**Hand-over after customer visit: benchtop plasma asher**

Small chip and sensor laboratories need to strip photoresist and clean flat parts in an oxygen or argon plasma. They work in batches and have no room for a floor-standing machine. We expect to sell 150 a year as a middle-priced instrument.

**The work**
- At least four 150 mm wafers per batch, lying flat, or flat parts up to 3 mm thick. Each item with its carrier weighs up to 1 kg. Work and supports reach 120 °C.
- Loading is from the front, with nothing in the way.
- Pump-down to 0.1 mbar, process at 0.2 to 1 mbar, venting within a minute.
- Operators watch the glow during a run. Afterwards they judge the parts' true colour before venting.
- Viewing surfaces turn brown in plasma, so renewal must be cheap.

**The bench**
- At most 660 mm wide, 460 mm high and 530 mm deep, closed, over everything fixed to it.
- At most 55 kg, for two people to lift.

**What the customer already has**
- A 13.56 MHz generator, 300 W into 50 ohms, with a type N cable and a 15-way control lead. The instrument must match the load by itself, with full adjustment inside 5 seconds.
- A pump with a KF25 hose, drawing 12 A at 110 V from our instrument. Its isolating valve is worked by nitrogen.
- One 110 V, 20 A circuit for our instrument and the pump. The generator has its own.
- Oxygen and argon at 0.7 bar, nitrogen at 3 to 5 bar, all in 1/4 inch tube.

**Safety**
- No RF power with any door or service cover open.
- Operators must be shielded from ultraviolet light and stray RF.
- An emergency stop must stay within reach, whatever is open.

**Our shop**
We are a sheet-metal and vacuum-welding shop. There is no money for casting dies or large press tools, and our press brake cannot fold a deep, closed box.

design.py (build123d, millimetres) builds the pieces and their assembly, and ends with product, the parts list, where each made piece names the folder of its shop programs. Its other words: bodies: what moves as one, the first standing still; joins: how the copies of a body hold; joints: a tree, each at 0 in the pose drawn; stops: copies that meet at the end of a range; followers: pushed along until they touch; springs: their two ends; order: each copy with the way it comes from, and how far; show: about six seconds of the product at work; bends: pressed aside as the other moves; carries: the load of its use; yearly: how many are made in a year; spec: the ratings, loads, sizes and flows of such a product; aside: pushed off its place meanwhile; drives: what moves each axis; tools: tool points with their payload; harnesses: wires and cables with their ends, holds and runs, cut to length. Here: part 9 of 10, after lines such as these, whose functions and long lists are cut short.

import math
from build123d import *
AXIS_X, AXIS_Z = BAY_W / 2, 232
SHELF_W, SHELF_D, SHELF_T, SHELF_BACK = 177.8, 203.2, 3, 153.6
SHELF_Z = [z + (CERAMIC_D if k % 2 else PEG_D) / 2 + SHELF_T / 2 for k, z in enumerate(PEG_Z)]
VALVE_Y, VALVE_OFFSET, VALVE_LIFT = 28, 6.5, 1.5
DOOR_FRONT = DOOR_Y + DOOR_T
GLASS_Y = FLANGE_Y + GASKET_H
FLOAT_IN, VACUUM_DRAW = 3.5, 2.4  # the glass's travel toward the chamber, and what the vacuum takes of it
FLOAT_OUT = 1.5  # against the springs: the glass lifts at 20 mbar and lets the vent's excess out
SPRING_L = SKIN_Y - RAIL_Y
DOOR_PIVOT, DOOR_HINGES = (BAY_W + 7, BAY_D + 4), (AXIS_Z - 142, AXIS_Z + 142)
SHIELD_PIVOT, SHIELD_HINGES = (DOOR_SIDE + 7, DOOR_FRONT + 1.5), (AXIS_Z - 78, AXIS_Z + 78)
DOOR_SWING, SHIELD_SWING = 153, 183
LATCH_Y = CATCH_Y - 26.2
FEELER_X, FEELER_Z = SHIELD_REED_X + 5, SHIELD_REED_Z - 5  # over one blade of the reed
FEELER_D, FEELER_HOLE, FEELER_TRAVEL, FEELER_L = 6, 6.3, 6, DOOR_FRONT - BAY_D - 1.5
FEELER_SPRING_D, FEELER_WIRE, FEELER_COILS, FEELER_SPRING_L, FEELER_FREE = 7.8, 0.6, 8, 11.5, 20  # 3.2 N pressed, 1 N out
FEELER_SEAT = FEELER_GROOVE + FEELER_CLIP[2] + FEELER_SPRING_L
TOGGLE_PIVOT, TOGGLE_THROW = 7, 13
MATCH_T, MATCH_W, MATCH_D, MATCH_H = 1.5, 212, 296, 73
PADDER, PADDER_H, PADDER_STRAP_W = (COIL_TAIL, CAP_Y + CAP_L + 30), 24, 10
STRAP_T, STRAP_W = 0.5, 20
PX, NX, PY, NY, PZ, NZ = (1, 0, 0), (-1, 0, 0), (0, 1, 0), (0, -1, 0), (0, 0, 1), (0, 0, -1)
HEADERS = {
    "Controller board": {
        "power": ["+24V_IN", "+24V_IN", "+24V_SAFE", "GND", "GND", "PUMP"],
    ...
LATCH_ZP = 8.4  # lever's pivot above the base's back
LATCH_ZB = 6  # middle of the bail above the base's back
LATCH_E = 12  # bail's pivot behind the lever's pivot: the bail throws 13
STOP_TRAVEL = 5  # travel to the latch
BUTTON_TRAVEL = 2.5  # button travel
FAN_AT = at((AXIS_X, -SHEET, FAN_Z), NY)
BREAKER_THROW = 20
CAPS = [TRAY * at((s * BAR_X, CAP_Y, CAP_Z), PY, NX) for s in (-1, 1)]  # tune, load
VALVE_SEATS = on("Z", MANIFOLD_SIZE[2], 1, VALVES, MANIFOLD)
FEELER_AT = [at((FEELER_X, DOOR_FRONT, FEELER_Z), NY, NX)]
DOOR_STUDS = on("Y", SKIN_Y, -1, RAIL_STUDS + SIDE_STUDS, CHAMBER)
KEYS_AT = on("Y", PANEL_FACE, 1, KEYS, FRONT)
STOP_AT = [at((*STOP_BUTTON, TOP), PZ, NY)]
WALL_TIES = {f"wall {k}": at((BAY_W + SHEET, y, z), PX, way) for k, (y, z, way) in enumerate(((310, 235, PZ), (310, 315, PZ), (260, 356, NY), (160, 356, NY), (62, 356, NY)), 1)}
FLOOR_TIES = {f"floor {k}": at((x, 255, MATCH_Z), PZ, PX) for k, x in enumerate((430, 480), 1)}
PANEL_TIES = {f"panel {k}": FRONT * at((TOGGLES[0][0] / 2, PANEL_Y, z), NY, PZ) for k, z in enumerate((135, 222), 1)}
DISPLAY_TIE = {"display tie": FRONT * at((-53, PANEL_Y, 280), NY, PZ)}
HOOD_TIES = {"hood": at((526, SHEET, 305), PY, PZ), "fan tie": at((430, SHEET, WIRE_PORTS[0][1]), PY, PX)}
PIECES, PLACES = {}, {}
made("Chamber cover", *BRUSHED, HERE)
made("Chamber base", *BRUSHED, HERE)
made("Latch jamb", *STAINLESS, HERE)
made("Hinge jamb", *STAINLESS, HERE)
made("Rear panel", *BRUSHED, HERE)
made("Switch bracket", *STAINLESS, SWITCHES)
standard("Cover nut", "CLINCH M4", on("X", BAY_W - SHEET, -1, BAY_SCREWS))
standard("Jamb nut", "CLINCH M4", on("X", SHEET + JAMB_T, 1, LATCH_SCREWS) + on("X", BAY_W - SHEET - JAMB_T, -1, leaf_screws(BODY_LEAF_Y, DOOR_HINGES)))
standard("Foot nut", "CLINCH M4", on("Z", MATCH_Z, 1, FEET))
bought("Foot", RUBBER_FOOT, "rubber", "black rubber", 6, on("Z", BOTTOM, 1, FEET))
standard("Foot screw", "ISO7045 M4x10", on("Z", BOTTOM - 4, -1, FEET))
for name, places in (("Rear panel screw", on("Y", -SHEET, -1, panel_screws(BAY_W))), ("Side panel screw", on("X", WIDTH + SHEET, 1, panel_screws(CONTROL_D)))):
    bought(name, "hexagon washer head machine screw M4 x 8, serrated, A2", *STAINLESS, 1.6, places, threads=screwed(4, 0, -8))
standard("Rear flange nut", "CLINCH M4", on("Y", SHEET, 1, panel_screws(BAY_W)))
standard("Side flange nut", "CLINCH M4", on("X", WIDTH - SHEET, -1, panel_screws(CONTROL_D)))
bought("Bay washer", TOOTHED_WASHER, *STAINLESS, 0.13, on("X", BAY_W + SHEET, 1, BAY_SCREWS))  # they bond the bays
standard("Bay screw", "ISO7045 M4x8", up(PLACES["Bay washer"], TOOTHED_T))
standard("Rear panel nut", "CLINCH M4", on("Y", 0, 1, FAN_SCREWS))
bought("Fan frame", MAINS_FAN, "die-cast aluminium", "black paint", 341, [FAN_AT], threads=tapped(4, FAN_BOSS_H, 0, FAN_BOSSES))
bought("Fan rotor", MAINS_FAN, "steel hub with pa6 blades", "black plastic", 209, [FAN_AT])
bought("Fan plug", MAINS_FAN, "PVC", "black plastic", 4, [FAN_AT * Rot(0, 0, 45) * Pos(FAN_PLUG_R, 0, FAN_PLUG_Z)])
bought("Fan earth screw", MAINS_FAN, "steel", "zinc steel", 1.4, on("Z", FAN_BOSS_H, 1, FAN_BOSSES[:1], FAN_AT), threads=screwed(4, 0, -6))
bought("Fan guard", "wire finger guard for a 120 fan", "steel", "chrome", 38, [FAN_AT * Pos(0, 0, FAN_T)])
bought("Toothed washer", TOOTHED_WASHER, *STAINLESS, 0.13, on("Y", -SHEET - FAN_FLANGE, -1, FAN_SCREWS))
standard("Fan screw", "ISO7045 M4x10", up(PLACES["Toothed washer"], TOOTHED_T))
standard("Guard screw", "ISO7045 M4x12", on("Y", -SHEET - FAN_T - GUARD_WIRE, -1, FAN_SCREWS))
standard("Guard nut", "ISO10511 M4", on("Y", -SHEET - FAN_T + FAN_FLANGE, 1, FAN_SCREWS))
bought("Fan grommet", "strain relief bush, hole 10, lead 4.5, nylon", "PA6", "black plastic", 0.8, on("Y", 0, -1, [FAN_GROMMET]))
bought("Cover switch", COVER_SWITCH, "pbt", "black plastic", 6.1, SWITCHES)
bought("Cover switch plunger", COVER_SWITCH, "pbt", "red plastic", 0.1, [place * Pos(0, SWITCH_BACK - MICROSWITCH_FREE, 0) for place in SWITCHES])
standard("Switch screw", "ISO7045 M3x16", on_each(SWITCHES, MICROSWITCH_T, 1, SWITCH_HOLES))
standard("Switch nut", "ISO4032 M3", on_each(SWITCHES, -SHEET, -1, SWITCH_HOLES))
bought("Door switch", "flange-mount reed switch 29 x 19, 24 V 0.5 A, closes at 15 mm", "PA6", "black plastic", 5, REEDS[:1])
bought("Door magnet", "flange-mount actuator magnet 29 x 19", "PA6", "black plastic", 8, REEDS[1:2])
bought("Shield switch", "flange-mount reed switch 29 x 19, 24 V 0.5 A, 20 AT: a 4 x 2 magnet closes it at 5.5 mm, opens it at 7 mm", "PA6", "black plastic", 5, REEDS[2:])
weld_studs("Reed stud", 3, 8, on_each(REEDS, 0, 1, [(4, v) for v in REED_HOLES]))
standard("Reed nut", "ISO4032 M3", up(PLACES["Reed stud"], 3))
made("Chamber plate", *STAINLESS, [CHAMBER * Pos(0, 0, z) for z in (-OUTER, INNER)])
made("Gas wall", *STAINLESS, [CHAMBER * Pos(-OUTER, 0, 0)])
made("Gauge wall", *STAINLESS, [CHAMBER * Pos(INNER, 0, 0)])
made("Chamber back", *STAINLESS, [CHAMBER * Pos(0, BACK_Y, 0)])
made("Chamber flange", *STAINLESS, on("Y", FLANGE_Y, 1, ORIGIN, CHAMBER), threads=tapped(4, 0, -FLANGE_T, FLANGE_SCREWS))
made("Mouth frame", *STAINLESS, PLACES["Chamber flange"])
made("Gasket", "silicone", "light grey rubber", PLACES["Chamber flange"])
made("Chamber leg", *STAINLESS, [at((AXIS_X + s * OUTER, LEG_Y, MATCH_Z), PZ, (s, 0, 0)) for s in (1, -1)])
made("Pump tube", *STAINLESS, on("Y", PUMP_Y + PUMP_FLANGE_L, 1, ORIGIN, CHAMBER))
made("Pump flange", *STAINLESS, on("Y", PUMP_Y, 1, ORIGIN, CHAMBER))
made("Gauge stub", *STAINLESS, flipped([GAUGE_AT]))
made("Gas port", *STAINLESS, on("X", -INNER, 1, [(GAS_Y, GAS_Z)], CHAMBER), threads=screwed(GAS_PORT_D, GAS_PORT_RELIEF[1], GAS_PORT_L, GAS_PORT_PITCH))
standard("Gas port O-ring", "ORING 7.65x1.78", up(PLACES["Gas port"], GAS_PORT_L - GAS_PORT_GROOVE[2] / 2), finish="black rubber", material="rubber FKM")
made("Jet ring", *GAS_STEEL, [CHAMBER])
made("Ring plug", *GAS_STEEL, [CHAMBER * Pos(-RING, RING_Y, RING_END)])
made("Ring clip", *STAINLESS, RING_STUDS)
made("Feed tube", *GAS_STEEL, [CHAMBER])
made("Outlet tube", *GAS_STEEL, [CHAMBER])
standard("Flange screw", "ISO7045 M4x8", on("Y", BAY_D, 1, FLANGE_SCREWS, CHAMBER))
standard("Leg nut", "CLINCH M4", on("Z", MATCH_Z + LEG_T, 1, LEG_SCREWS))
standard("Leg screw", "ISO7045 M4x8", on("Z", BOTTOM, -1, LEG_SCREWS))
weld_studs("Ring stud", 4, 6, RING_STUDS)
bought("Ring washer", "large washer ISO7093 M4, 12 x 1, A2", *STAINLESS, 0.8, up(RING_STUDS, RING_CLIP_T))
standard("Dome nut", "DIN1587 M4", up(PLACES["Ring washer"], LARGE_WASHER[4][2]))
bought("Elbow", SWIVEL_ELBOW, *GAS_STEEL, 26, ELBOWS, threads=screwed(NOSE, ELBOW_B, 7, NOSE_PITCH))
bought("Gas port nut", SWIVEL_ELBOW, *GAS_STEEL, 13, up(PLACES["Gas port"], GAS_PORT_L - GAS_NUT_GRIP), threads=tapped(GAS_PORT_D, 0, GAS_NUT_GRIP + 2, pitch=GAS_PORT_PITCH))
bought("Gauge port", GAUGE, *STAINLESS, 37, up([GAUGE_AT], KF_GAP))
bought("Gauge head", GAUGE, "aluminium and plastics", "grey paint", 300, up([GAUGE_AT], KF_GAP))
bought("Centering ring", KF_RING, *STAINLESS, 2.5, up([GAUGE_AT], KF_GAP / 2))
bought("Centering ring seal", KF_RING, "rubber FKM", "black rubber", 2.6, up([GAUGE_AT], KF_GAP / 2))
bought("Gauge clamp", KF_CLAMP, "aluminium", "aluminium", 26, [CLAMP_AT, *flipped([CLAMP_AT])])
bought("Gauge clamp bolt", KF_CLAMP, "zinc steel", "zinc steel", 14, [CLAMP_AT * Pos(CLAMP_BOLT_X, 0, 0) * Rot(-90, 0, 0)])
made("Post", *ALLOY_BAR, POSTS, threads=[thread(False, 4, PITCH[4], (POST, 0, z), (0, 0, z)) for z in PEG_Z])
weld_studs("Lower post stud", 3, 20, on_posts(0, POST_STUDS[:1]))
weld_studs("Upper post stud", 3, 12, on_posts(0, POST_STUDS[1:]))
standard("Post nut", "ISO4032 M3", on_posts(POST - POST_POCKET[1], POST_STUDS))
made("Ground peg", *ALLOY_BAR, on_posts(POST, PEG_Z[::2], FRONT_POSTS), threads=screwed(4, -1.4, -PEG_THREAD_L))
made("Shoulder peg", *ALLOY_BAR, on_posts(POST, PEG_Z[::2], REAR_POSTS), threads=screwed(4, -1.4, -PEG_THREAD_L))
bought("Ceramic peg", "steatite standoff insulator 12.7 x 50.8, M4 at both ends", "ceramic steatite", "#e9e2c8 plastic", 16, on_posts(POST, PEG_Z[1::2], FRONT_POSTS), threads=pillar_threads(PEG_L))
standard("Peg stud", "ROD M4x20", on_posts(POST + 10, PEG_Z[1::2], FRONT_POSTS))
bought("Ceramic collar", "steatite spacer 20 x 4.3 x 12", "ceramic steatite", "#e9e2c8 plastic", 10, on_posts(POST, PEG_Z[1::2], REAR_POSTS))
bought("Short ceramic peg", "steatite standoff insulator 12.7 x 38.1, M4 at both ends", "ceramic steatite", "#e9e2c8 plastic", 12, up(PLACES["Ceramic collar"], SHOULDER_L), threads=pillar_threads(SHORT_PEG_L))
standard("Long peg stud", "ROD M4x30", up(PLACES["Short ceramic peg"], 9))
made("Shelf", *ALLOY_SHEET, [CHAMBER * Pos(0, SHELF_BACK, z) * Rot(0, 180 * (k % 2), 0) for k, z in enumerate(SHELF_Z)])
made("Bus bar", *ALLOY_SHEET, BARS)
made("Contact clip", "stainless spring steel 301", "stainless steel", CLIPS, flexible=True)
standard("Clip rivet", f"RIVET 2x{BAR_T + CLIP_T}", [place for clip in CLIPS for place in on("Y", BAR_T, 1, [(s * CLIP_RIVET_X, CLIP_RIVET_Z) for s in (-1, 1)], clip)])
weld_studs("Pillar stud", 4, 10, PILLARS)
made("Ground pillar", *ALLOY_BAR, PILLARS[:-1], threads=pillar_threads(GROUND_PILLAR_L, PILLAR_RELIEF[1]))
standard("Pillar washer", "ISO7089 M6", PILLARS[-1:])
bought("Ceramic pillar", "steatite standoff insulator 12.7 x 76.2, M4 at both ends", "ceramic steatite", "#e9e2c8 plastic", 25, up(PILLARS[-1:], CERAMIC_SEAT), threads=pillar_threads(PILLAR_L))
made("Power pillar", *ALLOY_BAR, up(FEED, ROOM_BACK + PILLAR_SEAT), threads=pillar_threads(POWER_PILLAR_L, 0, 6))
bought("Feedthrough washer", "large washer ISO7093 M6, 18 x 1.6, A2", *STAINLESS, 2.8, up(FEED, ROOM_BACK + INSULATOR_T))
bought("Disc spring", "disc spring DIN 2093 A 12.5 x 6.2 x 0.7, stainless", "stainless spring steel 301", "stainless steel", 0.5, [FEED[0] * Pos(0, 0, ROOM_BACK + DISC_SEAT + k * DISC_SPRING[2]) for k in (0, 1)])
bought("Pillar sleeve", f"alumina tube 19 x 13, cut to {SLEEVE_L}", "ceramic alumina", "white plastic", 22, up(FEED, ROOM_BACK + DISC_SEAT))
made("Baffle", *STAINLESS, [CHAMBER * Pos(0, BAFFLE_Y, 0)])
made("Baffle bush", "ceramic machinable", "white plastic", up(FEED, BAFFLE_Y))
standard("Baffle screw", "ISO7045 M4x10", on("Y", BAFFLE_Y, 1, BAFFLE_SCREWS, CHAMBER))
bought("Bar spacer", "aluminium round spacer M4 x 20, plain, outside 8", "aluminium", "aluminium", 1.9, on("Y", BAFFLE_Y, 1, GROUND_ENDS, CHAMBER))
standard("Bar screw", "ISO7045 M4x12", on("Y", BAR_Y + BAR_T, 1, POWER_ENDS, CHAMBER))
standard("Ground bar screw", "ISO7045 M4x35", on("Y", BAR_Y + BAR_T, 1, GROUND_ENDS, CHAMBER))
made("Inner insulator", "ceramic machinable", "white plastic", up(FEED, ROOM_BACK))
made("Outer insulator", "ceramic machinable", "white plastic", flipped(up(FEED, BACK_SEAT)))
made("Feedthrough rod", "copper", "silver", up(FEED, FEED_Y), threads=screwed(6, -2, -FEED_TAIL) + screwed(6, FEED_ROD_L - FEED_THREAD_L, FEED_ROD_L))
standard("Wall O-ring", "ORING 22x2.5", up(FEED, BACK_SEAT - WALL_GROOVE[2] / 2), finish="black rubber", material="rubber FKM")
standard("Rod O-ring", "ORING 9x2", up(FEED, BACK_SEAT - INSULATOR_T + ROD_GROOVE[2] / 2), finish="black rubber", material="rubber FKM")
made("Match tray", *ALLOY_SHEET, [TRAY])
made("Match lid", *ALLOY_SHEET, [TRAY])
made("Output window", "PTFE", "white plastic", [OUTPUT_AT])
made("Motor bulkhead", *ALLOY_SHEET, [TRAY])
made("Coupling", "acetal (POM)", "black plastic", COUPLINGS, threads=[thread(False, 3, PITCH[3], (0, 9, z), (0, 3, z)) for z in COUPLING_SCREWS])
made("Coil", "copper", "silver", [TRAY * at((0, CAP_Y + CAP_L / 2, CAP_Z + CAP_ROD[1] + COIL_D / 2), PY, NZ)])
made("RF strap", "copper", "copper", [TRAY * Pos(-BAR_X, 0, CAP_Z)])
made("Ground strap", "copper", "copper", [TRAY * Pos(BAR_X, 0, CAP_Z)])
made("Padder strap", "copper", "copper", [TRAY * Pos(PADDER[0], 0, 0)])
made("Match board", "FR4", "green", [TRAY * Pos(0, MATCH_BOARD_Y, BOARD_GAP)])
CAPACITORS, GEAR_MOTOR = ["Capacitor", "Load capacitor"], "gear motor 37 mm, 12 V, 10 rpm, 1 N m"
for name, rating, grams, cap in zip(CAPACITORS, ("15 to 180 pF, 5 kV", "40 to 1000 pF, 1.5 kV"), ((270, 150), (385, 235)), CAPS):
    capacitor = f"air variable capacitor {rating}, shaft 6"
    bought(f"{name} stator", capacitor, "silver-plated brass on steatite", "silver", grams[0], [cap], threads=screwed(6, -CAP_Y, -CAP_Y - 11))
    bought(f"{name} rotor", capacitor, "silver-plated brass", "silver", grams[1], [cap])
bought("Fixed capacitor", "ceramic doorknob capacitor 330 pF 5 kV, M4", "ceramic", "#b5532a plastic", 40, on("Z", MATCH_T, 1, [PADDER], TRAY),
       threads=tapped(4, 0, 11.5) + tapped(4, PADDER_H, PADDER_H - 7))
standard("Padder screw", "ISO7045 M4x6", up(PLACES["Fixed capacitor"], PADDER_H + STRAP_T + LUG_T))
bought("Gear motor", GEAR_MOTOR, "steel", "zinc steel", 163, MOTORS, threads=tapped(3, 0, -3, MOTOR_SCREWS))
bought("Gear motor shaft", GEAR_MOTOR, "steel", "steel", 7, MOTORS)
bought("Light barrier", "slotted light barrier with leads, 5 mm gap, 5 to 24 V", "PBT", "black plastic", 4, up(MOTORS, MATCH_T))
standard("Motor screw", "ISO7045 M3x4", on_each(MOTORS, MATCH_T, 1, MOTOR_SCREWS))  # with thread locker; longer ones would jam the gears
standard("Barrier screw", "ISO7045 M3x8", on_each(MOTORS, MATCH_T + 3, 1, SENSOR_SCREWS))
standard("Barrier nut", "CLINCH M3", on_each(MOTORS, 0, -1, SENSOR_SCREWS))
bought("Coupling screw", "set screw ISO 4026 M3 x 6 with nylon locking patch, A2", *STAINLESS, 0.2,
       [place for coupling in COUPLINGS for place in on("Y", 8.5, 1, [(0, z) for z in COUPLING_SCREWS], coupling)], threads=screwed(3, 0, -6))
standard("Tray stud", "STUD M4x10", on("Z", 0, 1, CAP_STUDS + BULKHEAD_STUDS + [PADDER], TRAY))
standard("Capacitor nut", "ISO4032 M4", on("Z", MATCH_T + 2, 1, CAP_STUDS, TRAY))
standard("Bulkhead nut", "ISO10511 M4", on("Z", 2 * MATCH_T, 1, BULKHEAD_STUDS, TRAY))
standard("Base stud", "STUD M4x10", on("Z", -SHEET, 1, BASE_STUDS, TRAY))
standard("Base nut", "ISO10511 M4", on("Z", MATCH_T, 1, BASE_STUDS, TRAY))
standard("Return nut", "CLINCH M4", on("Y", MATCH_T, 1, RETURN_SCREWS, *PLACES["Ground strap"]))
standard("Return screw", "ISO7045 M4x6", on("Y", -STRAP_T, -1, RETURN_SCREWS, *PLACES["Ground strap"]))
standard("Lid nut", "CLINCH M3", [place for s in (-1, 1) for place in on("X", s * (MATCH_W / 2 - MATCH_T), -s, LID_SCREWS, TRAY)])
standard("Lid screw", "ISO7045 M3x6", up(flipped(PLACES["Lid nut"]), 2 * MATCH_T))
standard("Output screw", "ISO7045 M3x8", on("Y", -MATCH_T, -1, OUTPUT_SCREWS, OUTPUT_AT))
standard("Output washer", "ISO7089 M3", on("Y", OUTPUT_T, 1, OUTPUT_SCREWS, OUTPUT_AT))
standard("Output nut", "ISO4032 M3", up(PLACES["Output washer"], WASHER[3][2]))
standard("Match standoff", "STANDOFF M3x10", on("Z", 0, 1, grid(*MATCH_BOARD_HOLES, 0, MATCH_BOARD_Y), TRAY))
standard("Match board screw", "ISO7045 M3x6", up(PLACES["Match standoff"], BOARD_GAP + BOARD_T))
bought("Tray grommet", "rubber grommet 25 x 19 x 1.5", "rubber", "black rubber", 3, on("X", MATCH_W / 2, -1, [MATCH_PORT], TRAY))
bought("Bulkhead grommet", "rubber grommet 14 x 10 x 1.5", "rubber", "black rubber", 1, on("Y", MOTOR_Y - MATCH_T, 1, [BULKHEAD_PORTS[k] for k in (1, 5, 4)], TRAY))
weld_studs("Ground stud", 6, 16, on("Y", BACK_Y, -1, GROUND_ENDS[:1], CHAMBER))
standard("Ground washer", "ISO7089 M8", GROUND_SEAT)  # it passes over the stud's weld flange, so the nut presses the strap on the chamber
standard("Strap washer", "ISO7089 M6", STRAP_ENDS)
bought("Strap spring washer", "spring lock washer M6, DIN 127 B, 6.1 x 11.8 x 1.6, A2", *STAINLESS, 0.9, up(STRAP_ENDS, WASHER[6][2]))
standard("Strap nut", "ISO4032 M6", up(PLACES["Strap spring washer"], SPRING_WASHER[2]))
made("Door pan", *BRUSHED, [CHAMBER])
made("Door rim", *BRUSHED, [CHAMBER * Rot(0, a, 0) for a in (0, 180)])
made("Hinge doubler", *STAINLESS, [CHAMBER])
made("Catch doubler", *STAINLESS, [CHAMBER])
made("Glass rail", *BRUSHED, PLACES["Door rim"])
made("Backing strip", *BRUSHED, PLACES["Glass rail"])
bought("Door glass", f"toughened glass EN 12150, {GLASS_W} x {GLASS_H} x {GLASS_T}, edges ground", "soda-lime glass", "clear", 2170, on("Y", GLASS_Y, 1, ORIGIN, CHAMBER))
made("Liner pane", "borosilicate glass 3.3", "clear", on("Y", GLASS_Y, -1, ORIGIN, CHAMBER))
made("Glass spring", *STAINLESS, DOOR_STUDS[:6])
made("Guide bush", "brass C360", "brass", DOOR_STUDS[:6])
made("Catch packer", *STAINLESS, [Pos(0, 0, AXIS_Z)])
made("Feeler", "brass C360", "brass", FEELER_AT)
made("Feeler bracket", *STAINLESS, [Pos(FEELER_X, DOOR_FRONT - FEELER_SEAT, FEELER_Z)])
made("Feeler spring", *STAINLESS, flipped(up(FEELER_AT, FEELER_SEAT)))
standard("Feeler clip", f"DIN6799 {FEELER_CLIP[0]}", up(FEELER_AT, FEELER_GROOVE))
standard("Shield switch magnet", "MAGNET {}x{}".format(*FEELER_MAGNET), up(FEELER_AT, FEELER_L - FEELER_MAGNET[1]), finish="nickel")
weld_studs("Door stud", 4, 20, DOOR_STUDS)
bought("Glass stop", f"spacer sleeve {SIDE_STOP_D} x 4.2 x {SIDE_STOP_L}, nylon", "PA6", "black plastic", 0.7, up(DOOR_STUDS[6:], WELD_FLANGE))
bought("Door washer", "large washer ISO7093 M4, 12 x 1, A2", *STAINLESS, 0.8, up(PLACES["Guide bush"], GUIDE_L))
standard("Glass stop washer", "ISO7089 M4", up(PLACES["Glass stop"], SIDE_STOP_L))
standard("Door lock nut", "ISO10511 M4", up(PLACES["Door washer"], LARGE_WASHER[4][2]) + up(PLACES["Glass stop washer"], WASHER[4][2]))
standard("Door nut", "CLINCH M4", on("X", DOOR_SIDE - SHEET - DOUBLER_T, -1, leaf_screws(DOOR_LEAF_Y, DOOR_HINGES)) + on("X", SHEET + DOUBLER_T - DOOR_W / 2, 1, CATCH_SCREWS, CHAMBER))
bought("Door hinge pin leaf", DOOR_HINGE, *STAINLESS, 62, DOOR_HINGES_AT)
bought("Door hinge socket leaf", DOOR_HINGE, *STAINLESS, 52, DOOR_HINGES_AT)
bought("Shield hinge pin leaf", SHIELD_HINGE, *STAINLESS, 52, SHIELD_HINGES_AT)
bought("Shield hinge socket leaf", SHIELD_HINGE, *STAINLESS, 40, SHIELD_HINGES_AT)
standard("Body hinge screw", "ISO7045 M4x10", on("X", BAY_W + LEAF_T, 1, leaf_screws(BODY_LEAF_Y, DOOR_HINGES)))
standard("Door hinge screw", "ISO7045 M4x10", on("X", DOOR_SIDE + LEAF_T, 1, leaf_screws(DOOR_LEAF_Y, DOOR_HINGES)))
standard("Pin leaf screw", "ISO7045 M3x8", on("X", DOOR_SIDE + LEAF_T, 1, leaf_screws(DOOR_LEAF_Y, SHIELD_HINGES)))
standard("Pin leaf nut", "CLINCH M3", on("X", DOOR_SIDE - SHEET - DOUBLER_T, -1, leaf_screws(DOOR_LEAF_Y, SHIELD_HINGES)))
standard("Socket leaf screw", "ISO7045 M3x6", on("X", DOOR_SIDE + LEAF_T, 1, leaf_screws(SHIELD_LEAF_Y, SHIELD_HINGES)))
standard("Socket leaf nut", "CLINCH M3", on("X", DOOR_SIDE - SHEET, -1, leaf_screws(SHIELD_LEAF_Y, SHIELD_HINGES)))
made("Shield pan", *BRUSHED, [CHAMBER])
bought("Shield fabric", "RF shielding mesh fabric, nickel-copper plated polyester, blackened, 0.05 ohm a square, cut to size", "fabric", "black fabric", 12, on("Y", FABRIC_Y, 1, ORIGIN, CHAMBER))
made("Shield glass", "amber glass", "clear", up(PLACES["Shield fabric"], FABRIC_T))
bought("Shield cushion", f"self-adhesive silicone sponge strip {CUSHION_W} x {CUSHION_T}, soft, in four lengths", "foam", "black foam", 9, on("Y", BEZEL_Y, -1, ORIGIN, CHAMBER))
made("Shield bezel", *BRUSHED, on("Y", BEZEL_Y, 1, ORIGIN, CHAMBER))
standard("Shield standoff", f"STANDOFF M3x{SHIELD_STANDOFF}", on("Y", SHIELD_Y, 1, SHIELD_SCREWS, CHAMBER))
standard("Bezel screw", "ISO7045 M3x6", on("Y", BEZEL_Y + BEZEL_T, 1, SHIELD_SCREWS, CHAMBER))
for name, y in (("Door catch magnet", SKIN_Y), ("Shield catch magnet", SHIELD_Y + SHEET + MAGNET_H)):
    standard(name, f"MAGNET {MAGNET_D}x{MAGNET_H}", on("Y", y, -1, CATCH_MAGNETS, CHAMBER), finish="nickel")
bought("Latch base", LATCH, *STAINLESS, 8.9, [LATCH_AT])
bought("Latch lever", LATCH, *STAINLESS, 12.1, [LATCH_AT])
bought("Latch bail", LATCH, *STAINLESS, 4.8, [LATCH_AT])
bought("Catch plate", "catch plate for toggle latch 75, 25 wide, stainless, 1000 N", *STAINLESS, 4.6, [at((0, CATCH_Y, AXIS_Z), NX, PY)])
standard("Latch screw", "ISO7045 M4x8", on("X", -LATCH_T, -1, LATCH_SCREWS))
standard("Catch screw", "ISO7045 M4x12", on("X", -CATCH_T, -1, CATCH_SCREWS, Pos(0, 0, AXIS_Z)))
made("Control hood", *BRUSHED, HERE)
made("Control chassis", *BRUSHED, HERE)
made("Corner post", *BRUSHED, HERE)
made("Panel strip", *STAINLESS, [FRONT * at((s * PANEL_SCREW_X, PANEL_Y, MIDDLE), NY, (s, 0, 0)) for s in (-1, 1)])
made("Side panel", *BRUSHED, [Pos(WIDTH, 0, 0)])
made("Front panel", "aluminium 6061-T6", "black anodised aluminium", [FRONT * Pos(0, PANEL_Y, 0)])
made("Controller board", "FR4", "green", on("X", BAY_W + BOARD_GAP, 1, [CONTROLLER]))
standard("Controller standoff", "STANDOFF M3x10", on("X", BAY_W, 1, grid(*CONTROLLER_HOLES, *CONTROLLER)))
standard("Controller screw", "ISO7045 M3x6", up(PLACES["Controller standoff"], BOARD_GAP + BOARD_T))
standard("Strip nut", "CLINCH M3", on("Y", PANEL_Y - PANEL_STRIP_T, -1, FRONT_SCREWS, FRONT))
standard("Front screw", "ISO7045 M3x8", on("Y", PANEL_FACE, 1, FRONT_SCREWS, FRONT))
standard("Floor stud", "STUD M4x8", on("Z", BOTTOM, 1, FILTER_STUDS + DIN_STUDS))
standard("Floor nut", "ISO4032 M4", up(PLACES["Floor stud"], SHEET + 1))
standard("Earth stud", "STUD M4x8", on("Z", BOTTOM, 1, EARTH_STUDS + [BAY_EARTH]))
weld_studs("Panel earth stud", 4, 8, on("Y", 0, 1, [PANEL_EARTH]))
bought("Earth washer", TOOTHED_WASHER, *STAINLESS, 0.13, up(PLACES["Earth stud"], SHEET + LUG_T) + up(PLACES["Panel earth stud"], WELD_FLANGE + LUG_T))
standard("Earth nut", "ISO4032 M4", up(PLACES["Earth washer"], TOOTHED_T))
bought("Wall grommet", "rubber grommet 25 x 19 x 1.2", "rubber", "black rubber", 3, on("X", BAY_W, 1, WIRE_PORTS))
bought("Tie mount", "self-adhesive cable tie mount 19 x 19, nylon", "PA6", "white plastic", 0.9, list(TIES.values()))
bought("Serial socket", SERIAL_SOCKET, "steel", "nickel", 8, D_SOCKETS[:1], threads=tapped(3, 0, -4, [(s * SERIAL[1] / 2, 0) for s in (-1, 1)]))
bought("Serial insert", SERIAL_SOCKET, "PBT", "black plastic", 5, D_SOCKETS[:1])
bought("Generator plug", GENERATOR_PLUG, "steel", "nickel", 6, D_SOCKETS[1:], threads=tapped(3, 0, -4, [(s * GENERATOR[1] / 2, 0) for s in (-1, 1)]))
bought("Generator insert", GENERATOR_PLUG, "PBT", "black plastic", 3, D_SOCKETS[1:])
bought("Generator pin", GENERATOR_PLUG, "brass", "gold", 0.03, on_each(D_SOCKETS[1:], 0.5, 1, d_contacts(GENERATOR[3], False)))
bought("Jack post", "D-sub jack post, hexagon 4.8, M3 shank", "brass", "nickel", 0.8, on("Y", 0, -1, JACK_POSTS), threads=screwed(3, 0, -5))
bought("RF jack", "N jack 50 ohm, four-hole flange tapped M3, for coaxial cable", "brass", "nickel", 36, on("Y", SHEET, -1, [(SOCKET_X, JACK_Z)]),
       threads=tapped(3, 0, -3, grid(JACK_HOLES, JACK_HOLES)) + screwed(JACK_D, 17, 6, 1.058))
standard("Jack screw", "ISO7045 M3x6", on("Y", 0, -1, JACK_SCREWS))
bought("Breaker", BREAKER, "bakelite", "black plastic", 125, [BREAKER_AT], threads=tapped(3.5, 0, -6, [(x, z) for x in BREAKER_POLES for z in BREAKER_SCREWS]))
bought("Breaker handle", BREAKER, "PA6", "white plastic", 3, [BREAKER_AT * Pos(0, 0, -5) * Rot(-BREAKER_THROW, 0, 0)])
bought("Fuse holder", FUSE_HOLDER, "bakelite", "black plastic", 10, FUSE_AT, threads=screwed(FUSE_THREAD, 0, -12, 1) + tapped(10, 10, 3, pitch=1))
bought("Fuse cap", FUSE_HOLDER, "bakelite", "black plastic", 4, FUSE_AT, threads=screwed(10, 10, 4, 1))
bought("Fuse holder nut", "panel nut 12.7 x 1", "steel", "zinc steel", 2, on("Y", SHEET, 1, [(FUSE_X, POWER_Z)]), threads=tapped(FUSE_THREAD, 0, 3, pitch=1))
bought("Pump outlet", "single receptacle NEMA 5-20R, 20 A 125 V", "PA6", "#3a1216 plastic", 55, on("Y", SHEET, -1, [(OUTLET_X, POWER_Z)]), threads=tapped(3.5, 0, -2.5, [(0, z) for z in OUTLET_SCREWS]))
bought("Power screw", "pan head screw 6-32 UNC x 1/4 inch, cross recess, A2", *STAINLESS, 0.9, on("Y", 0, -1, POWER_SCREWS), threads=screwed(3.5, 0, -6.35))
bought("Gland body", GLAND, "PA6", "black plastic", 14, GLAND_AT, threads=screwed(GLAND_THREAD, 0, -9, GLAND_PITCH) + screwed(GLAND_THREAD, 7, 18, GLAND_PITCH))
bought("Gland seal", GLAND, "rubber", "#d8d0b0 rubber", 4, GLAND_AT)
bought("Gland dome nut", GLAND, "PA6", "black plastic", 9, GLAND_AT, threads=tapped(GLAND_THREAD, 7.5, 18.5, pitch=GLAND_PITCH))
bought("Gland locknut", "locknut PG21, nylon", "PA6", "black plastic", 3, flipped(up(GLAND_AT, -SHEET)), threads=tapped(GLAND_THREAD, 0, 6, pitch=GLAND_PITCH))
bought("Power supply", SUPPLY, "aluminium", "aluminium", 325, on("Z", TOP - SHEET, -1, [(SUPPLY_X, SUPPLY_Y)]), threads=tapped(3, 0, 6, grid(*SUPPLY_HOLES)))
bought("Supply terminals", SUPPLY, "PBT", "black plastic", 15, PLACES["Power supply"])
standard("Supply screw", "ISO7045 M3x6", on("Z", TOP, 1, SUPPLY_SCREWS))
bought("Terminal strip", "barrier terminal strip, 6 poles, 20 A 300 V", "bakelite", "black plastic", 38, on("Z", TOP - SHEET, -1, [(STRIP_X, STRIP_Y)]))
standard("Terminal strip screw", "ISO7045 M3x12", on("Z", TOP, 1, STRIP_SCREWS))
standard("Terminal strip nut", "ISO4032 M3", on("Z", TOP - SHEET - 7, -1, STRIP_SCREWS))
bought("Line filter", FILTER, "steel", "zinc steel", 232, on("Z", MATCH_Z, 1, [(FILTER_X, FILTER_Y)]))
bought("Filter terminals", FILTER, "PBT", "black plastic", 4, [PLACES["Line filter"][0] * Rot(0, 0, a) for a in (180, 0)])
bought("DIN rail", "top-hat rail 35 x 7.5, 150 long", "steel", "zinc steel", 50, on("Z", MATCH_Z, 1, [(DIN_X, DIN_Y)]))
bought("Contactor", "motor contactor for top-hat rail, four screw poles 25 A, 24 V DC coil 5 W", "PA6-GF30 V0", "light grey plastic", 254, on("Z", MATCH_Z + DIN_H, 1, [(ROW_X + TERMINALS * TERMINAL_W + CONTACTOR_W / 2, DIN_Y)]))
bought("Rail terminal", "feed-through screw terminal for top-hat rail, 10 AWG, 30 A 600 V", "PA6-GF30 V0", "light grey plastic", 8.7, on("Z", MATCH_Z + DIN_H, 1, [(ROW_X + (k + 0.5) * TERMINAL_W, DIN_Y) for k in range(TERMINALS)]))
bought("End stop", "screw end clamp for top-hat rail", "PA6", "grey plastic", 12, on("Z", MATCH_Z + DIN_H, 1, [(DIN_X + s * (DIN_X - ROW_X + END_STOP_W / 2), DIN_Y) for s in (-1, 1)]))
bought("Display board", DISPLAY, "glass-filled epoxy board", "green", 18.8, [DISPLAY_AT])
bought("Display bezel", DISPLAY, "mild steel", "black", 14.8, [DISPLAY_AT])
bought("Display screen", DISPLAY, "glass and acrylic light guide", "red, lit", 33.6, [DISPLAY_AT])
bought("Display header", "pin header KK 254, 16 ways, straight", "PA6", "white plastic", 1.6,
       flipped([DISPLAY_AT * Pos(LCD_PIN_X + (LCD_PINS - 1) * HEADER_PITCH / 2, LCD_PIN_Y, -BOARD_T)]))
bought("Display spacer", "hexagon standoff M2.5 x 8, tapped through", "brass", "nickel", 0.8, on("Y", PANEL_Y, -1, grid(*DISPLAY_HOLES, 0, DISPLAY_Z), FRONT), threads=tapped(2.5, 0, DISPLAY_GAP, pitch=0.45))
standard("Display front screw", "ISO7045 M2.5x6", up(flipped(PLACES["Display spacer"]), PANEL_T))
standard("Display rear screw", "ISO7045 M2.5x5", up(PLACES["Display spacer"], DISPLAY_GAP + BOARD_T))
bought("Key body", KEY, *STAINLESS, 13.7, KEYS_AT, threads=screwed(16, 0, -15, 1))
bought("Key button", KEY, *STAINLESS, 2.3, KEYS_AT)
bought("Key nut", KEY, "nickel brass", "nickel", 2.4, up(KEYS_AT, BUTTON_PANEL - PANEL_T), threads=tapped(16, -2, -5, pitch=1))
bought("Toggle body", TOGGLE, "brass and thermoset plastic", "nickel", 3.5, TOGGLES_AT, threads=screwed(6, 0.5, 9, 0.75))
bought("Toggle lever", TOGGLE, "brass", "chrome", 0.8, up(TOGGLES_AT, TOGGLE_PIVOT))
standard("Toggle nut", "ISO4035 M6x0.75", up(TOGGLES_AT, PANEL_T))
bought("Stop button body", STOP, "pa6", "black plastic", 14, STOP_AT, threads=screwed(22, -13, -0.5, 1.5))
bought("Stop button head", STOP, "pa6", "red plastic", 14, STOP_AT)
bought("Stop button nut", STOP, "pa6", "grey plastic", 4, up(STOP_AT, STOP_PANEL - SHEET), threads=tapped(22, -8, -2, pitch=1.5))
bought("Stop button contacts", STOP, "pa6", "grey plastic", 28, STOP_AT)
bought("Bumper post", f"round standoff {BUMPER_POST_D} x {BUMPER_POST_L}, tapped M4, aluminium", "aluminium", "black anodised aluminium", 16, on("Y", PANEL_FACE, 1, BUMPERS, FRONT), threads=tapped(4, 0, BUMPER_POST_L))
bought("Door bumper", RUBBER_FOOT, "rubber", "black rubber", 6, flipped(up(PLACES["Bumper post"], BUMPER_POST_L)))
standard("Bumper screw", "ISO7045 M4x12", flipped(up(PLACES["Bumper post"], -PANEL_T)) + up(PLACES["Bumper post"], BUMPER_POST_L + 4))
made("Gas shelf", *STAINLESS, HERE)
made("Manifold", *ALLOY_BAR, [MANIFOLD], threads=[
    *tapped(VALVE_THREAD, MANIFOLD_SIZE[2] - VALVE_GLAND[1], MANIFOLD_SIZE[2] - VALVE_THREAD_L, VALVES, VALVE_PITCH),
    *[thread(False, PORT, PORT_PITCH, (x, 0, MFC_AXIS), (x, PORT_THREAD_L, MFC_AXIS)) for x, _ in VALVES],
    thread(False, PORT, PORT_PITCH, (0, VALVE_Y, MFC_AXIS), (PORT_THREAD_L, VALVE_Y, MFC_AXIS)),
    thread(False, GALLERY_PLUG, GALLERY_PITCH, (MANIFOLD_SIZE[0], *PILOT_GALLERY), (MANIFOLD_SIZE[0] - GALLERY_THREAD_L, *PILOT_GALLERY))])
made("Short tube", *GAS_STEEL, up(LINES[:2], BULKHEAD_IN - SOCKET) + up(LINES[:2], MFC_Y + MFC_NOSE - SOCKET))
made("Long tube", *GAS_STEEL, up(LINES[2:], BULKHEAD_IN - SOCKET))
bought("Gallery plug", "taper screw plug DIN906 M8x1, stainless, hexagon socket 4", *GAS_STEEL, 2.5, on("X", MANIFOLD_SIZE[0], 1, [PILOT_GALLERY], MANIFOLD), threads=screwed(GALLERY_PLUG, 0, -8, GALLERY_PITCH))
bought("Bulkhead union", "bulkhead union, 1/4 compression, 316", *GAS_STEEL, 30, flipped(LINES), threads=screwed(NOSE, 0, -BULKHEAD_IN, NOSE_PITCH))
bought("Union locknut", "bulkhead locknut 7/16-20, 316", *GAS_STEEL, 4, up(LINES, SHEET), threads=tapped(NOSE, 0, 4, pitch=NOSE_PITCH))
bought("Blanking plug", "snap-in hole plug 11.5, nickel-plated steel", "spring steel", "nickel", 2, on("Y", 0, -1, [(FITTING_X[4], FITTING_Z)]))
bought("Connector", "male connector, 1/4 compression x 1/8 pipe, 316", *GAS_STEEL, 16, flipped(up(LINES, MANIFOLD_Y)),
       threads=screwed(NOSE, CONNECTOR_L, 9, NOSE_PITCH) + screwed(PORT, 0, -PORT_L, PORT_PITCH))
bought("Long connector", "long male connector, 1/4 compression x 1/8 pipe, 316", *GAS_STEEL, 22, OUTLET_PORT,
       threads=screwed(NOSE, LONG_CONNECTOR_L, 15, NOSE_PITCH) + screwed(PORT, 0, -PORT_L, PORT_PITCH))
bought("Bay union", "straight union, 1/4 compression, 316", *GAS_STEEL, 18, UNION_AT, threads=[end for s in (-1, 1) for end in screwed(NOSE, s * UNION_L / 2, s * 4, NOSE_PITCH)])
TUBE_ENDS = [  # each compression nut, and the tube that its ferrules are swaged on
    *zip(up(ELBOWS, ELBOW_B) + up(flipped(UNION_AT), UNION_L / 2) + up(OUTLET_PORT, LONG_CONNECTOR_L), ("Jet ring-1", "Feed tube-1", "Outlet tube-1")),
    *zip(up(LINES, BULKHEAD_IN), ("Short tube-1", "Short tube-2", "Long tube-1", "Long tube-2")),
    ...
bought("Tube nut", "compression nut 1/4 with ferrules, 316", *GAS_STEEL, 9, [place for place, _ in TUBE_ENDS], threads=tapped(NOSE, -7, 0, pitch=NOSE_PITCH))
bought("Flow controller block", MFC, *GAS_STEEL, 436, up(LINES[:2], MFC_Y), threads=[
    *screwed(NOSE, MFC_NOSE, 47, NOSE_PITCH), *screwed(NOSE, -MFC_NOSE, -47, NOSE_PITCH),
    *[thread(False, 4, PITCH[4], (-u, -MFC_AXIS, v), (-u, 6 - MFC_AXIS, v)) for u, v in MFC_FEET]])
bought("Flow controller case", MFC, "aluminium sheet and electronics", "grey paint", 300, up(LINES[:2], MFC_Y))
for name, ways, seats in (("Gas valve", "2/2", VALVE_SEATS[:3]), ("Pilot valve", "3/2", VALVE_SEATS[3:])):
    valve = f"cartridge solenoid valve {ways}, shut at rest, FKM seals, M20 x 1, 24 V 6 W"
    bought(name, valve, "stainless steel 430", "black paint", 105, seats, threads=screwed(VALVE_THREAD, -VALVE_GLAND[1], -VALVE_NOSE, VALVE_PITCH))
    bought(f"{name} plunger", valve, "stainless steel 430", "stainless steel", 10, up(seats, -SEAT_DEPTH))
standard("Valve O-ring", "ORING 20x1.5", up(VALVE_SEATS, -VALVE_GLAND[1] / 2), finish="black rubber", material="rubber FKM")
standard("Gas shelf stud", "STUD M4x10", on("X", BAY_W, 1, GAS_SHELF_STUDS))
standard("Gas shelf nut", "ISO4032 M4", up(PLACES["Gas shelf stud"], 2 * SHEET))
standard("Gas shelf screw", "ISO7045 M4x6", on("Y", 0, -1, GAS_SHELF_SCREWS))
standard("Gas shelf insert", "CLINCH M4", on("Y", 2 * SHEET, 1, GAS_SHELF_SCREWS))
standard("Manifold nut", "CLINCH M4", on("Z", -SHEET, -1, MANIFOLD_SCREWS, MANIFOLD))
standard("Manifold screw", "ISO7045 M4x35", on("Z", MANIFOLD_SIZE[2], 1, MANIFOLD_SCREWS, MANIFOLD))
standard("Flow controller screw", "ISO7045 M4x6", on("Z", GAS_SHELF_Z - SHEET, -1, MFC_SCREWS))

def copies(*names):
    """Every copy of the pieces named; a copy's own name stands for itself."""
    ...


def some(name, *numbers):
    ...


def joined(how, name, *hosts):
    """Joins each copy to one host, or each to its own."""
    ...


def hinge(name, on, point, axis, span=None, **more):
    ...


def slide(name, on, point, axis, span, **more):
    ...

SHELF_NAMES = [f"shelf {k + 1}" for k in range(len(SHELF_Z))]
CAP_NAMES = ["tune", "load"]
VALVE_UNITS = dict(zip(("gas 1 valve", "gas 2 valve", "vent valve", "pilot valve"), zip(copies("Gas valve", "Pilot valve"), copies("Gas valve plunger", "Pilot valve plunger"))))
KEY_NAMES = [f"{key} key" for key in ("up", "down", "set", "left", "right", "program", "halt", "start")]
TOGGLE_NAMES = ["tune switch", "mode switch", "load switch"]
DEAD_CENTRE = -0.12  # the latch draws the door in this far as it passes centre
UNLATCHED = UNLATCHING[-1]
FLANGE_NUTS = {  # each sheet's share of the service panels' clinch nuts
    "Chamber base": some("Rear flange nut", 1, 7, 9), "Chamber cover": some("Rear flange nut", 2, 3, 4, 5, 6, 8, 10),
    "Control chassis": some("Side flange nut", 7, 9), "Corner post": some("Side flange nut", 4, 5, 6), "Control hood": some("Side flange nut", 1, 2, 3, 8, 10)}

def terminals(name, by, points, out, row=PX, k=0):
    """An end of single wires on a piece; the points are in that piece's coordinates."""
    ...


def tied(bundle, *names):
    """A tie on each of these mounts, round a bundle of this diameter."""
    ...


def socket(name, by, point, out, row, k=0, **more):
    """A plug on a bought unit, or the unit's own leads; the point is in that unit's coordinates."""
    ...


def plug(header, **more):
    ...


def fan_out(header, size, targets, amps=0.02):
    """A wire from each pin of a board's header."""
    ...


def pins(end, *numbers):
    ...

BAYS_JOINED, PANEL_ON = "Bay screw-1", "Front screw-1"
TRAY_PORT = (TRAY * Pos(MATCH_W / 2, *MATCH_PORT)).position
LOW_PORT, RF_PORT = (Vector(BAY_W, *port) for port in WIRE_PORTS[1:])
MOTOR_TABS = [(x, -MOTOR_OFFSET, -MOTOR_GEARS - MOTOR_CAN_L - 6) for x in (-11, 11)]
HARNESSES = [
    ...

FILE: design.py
    {"name": "Match cable", "after": "Match board screw-1",
     "ends": {**plug("control"), **plug("match", after=BAYS_JOINED)},
     "runs": [["control", 378, list(TRAY_PORT + (0, 4, 0)), list(LOW_PORT + (0, -2, -3)), list(LOW_PORT + (72, -22, 17)), "match"]],
     "cables": [{"kind": "4x0.25 screened cable", "d": 5.3, "from": "match", "to": "control",
                 "cores": [[net, str(k), str(k), colour, 0.6] for k, (net, colour) in enumerate(zip(HEADERS["Match board"]["control"], ("red", "black", "violet", "yellow")), 1)]}]},
    {"name": "RF cable", "after": "Match board screw-1",
     "ends": {**plug("RF in", exit=list(PX), amps=3), "jack": socket("RF jack", "solder", (0, 0, -14), PY, PX, after=BAYS_JOINED)},
     "holds": {name: tie | {"after": BAYS_JOINED} for name, tie in tied(5, "coax 1", "coax 2", "coax 3", "coax 4").items()},
     "runs": [["RF in", 217, list(TRAY_PORT + (0, -4, 0)), "coax 1", 80, "coax 2", 92, "coax 3", 90, "coax 4", 220, list(RF_PORT + (-34, 4, -32)), list(RF_PORT), "jack"]],
     "cables": [{"kind": "RG-400 coax", "d": 5, "from": "jack", "to": "RF in", "amps": 2.5}]},

    {"name": "RF link", "after": "Match board screw-1",
     "ends": {**plug("RF out"), "capacitor": terminals("Padder strap", "ring M4", [(0, PADDER[1], MATCH_T + PADDER_H + STRAP_T)], (-0.7, 0.7, 0), PZ)},
     "runs": [["RF out", 65, list(PLACES["Bulkhead grommet"][2].position), "capacitor"]],
     "wires": [["RF_OUT", "RF out.1", "capacitor.1", "AWG14 PTFE white", 2.5]]},
    *[{"name": f"{name.title()} motor leads", "after": "Match board screw-1",
       "ends": {**plug(f"{name} motor"), "tabs": terminals("Gear motor", "solder", MOTOR_TABS, PY, k=k)},
       "runs": [{"via": [f"{name} motor", 75, "tabs"], "cover": "twisted"}],
       "wires": fan_out(f"{name} motor", "AWG22 PTFE", pins("tabs", 1, 2), 0.5)} for k, name in enumerate(CAP_NAMES)],
    *[{"name": f"{name.title()} barrier leads", "after": "Match board screw-1",
       "ends": {**plug(f"{name} barrier", fitted_in_place=True, keyed="a label"), "case": socket("Light barrier", "lead", (5 * inward, 22, 10), (inward, 0, 0), PY, k, pitch=1.2)},
       "runs": [[f"{name} barrier", 85 + 15 * k, list(PLACES["Bulkhead grommet"][k].position), "case"]],
       "wires": fan_out(f"{name} barrier", "AWG26", pins("case", 1, 2, 3))} for k, (name, inward) in enumerate(zip(CAP_NAMES, (1, -1)))]]

product = {
    "name": "Benchtop plasma asher",
    "yearly": 150,
    "pieces": PIECES,
    "bodies": {
        "frame": ["Chamber base-1"],
        "door": copies("Door pan", "Door rim", "Hinge doubler", "Catch doubler", "Door nut", "Pin leaf nut", "Door stud", "Guide bush", "Glass spring", "Glass stop", "Door washer", "Glass stop washer",
                       "Door lock nut", "Door magnet", *some("Reed stud", 3, 4), *some("Reed nut", 3, 4), "Catch packer", "Catch plate", "Catch screw", "Door catch magnet",
                       "Door hinge socket leaf", "Door hinge screw", "Shield hinge pin leaf", "Pin leaf screw", "Feeler bracket", "Feeler spring"),
        "feeler": copies("Feeler", "Feeler clip", "Shield switch magnet"),
        "glass": copies("Door glass", "Liner pane", "Glass rail", "Backing strip"),
        "shield door": copies("Shield pan", "Shield standoff", "Shield fabric", "Shield glass", "Shield cushion", "Shield bezel", "Bezel screw", "Shield hinge socket leaf", "Socket leaf screw", "Socket leaf nut",
                              "Shield catch magnet"),
        "latch": copies("Latch lever"),
        "bail": copies("Latch bail"),
        **{name: [shelf] for name, shelf in zip(SHELF_NAMES, copies("Shelf"))},
        **{name: [f"{CAPACITORS[k - 1]} rotor-1", f"Coupling-{k}", f"Gear motor shaft-{k}", *some("Coupling screw", 2 * k - 1, 2 * k)] for k, name in enumerate(CAP_NAMES, 1)},
        **{name: [plunger] for name, (_, plunger) in VALVE_UNITS.items()},
        "fan": copies("Fan rotor"),
        "breaker": copies("Breaker handle"),
        "stop button": copies("Stop button head"),
        **{name: [part] for name, part in zip(KEY_NAMES + TOGGLE_NAMES, copies("Key button", "Toggle lever"))}},
    "joins": [
        # Cabinets: spot welds on the laps, TIG seams ground flush on the butts
        *joined("weld", "Chamber cover", "Chamber base"), *joined("weld", "Control hood", "Control chassis"),
        *joined("weld", "Corner post", "Control chassis"), *joined("weld", "Corner post", "Control hood"), *joined("weld", "Door rim", "Door pan"),
        *joined("weld", "Panel strip", "Control chassis"), *joined("weld", "Panel strip", "Control hood"), *joined("weld", "Panel strip-2", "Corner post"),
        *[join for jamb in ("Latch jamb", "Hinge jamb") for skin in ("Chamber cover", "Chamber base") for join in joined("weld", jamb, skin)],
        *joined("weld", "Switch bracket", "Chamber base", "Control chassis", "Control chassis"), *joined("weld", "Hinge doubler", "Door pan"), *joined("weld", "Catch doubler", "Door pan"),
        *joined("weld", "Feeler bracket", "Catch doubler"),
        # Chamber: TIG. Inside, unbroken fillets of leg 4, and a flush seam round the flange's opening. Outside, stitches 50 long and 25 apart
        # in a vee ground 2.5 deep, which take the corners' moment under vacuum with 45 MPa
        *[join for plate in ("Gas wall", "Gauge wall", "Chamber back", "Chamber flange") for join in joined("weld", "Chamber plate", plate)],
        *[join for wall in ("Gas wall", "Gauge wall") for end in ("Chamber back", "Chamber flange") for join in joined("weld", wall, end)],
        *joined("weld", "Pump tube", "Chamber back"), *joined("weld", "Pump flange", "Pump tube"), *joined("weld", "Gauge stub", "Gauge wall"),
        *joined("weld", "Gas port", "Gas wall"), *joined("weld", "Feed tube", "Gas port"), *joined("weld", "Chamber leg", "Gauge wall", "Gas wall"),
        # Jet ring: TIG on the bench, under argon
        *joined("weld", "Ring plug", "Jet ring"), *joined("weld", "Ring clip", "Jet ring"), *joined("weld", "Ring clip", "Mouth frame"),
        # Stud welds
        *joined("weld", "Lower post stud", "Gas wall", "Gauge wall"), *joined("weld", "Upper post stud", "Gas wall", "Gauge wall"),
        *joined("weld", "Ring stud", *some("Chamber plate", 1, 1, 2, 2), "Gas wall"), *joined("weld", "Pillar stud", "Chamber back"), *joined("weld", "Ground stud", "Chamber back"),
        *joined("weld", "Door stud", "Door pan"), *joined("weld", "Panel earth stud", "Rear panel"), *joined("weld", "Reed stud", "Latch jamb", "Catch doubler", "Latch jamb"),
        # Windows: spot-welded rails, the glass bedded in silicone, the liner pane on four dabs of it that leave the gap vented; the mesh is stuck on round its edge
        *joined("weld", "Glass rail", "Backing strip"), *joined("glue", "Backing strip", "Door glass"), *joined("glue", "Liner pane", "Door glass"),
        *joined("glue", "Shield fabric", "Shield glass"), *joined("glue", "Door catch magnet", "Door pan"), *joined("glue", "Shield catch magnet", "Shield pan"),
        *joined("glue", "Shield cushion", "Shield bezel"), *joined("glue", "Shield switch magnet", "Feeler"),
        # Clinch nuts, studs and standoffs
        *[join for host, parts in {
            "Chamber cover": ["Cover nut"], "Chamber base": ["Base stud", "Earth stud-4"], "Rear panel": ["Rear panel nut"], "Chamber leg": ["Leg nut"],
            "Match tray": ["Tray stud", "Return nut", "Lid nut", "Match standoff"], "Motor bulkhead": ["Barrier nut"],
            "Hinge doubler": ["Pin leaf nut"], "Shield pan": ["Shield standoff", "Socket leaf nut"], "Panel strip": ["Strip nut"],
            "Control chassis": ["Floor stud", *some("Earth stud", 1, 2, 3), "Gas shelf stud", "Controller standoff"], "Gas shelf": ["Gas shelf insert", "Manifold nut"],
        }.items() for part in parts for join in joined("press", part, host)],
        *joined("press", "Foot nut", "Chamber base", "Chamber base", "Control chassis"), *joined("press", "Door nut", "Hinge doubler", "Hinge doubler", "Catch doubler"),
        *joined("press", "Jamb nut", "Latch jamb", "Hinge jamb", "Hinge jamb"), *[[nut, f"{sheet}-1", "press"] for sheet, nuts in FLANGE_NUTS.items() for nut in nuts],
        *joined("crimp", "Tube nut", *[tube for _, tube in TUBE_ENDS]),  # only its ferrules are swaged on: the nut itself turns on the tube
        *joined("solder", "Capacitor stator", "Coil"), *joined("solder", "Load capacitor stator", "Coil"), *joined("solder", "Padder strap", "Load capacitor stator"),
        *joined("clamp", "Gauge clamp", "Gauge stub"), *joined("clamp", "Gauge clamp", "Gauge port"),
        *joined("clamp", "End stop", "DIN rail"), *joined("snap", "Blanking plug", "Control hood"), *joined("snap", "Fan grommet", "Rear panel"),
        *joined("press", "Gasket", "Chamber flange"), *joined("solder", "Display header", "Display board"),
        *joined("glue", "Tie mount", *3 * ["Chamber base"], *6 * ["Chamber cover"], *len(WALL_TIES | FLOOR_TIES) * ["Control chassis"], *len(PANEL_TIES | DISPLAY_TIE) * ["Front panel"], *len(HOOD_TIES) * ["Control hood"])],
    "joints": [
        hinge("latch", "frame", (-LATCH_ZP, LATCH_Y, AXIS_Z), NZ, (0, 120), after={"bail": UNLATCHED["bail"]}, holds_by=["Latch bail-1", "Catch plate-1"]),
        hinge("bail", "latch", (-LATCH_ZB, LATCH_Y - LATCH_E, AXIS_Z), PZ, (0, UNLATCHED["bail"]), after={"door": 30}, holds_by="hand"),
        hinge("door", "frame", (*DOOR_PIVOT, AXIS_Z), NZ, (DEAD_CENTRE, DOOR_SWING), after=UNLATCHED, lifts_off=True, holds_by=["Latch bail-1", "Catch plate-1"]),
        hinge("shield door", "door", (*SHIELD_PIVOT, AXIS_Z), NZ, (0, SHIELD_SWING), lifts_off=True, holds_by=["Shield catch magnet-1", "Door catch magnet-1"]),
        slide("feeler", "door", FEELER_AT[0].position, PY, (0, FEELER_TRAVEL)),
        slide("glass", "door", (AXIS_X, GLASS_Y, AXIS_Z), NY, (-FLOAT_OUT, FLOAT_IN), holds_by="load"),
        *[slide(name, "frame", (AXIS_X, SHELF_BACK, AXIS_Z + z), PY, (0, 260), after={**UNLATCHED, "door": 120}, comes_out=True, lifts_off=True) for name, z in zip(SHELF_NAMES, SHELF_Z)],
        *[hinge(name, "frame", cap.position, PY, (-90, 90)) for name, cap in zip(CAP_NAMES, CAPS)],
        *[slide(name, "frame", seat.position, PZ, (0, VALVE_LIFT)) for name, seat in zip(VALVE_UNITS, VALVE_SEATS)],
        hinge("fan", "frame", FAN_AT.position, NY),
        hinge("breaker", "frame", PLACES["Breaker handle"][0].position, PX, (0, 2 * BREAKER_THROW), holds_by=["Breaker handle-1", "Breaker-1"]),
        slide("stop button", "frame", STOP_AT[0].position, NZ, (0, STOP_TRAVEL), holds_by=["Stop button head-1", "Stop button body-1"]),  # a twist lets it out again
        *[slide(name, "frame", key.position, NY, (0, BUTTON_TRAVEL), holds_by="hand") for name, key in zip(KEY_NAMES, KEYS_AT)],
        *[hinge(name, "frame", lever.position, PX, (-TOGGLE_THROW, TOGGLE_THROW), holds_by=[f"Toggle lever-{k}", f"Toggle body-{k}"])
          for k, (name, lever) in enumerate(zip(TOGGLE_NAMES, PLACES["Toggle lever"]), 1)]],
    "stops": [
        {"joint": "door", "at": DOOR_SWING, "between": ["Shield bezel-1", "Door bumper-1"]},
        {"joint": "shield door", "at": 0, "between": ["Shield pan-1", "Door pan-1"]},
        {"joint": "shield door", "at": SHIELD_SWING, "between": ["Shield bezel-1", "Door bumper-1"]},
        {"joint": "feeler", "at": FEELER_TRAVEL, "between": ["Feeler clip-1", "Door pan-1"]},
        {"joint": "glass", "at": FLOAT_IN, "between": ["Glass rail-1", "Door washer-1"]},
        {"joint": "glass", "at": -FLOAT_OUT, "between": ["Glass rail-1", "Guide bush-1"]},
        *[{"joint": name, "at": 0, "between": [f"Shelf-{k + 1}", f"Bus bar-{2 - k % 2}"]} for k, name in enumerate(SHELF_NAMES)]],
    "springs": [{"copy": spring, "from": ["door", list(stud.position)], "to": ["glass", list((stud * Pos(0, 0, SPRING_L)).position)]} for spring, stud in zip(copies("Glass spring"), DOOR_STUDS)]
               + [{"copy": "Feeler spring-1", "from": ["door", [FEELER_X, DOOR_FRONT - FEELER_SEAT, FEELER_Z]], "to": ["feeler", [FEELER_X, DOOR_FRONT - FEELER_SEAT + FEELER_SPRING_L, FEELER_Z]]}],
    "followers": [{"joint": "feeler", "between": ["Feeler-1", "Shield pan-1"], "toward": 1}],
    "bends": [list(pair) for pair in zip(copies("Contact clip"), copies("Shelf"))],
    "drives": [
        *[{"joint": name, "by": [f"Gear motor-{k}", f"Gear motor shaft-{k}"], "rated": 1, "peak": 2, "speed": 60, "brake": False} for k, name in enumerate(CAP_NAMES, 1)],
        *[{"joint": name, "by": list(unit), "rated": 8, "peak": 12, "speed": 100, "brake": False} for name, unit in VALVE_UNITS.items()],
        {"joint": "fan", "by": ["Fan frame-1", "Fan rotor-1"], "rated": 0.012, "peak": 0.016, "speed": 18600, "brake": False}],
    "harnesses": HARNESSES,
    "tools": [{"on": shelf, "at": [AXIS_X, SHELF_BACK + SHELF_D / 2, AXIS_Z + z + SHELF_T / 2], "payload_kg": 1} for shelf, z in zip(copies("Shelf"), SHELF_Z)],
    "carries": [{"on": [shelf], "newtons": 10} for shelf in copies("Shelf")],
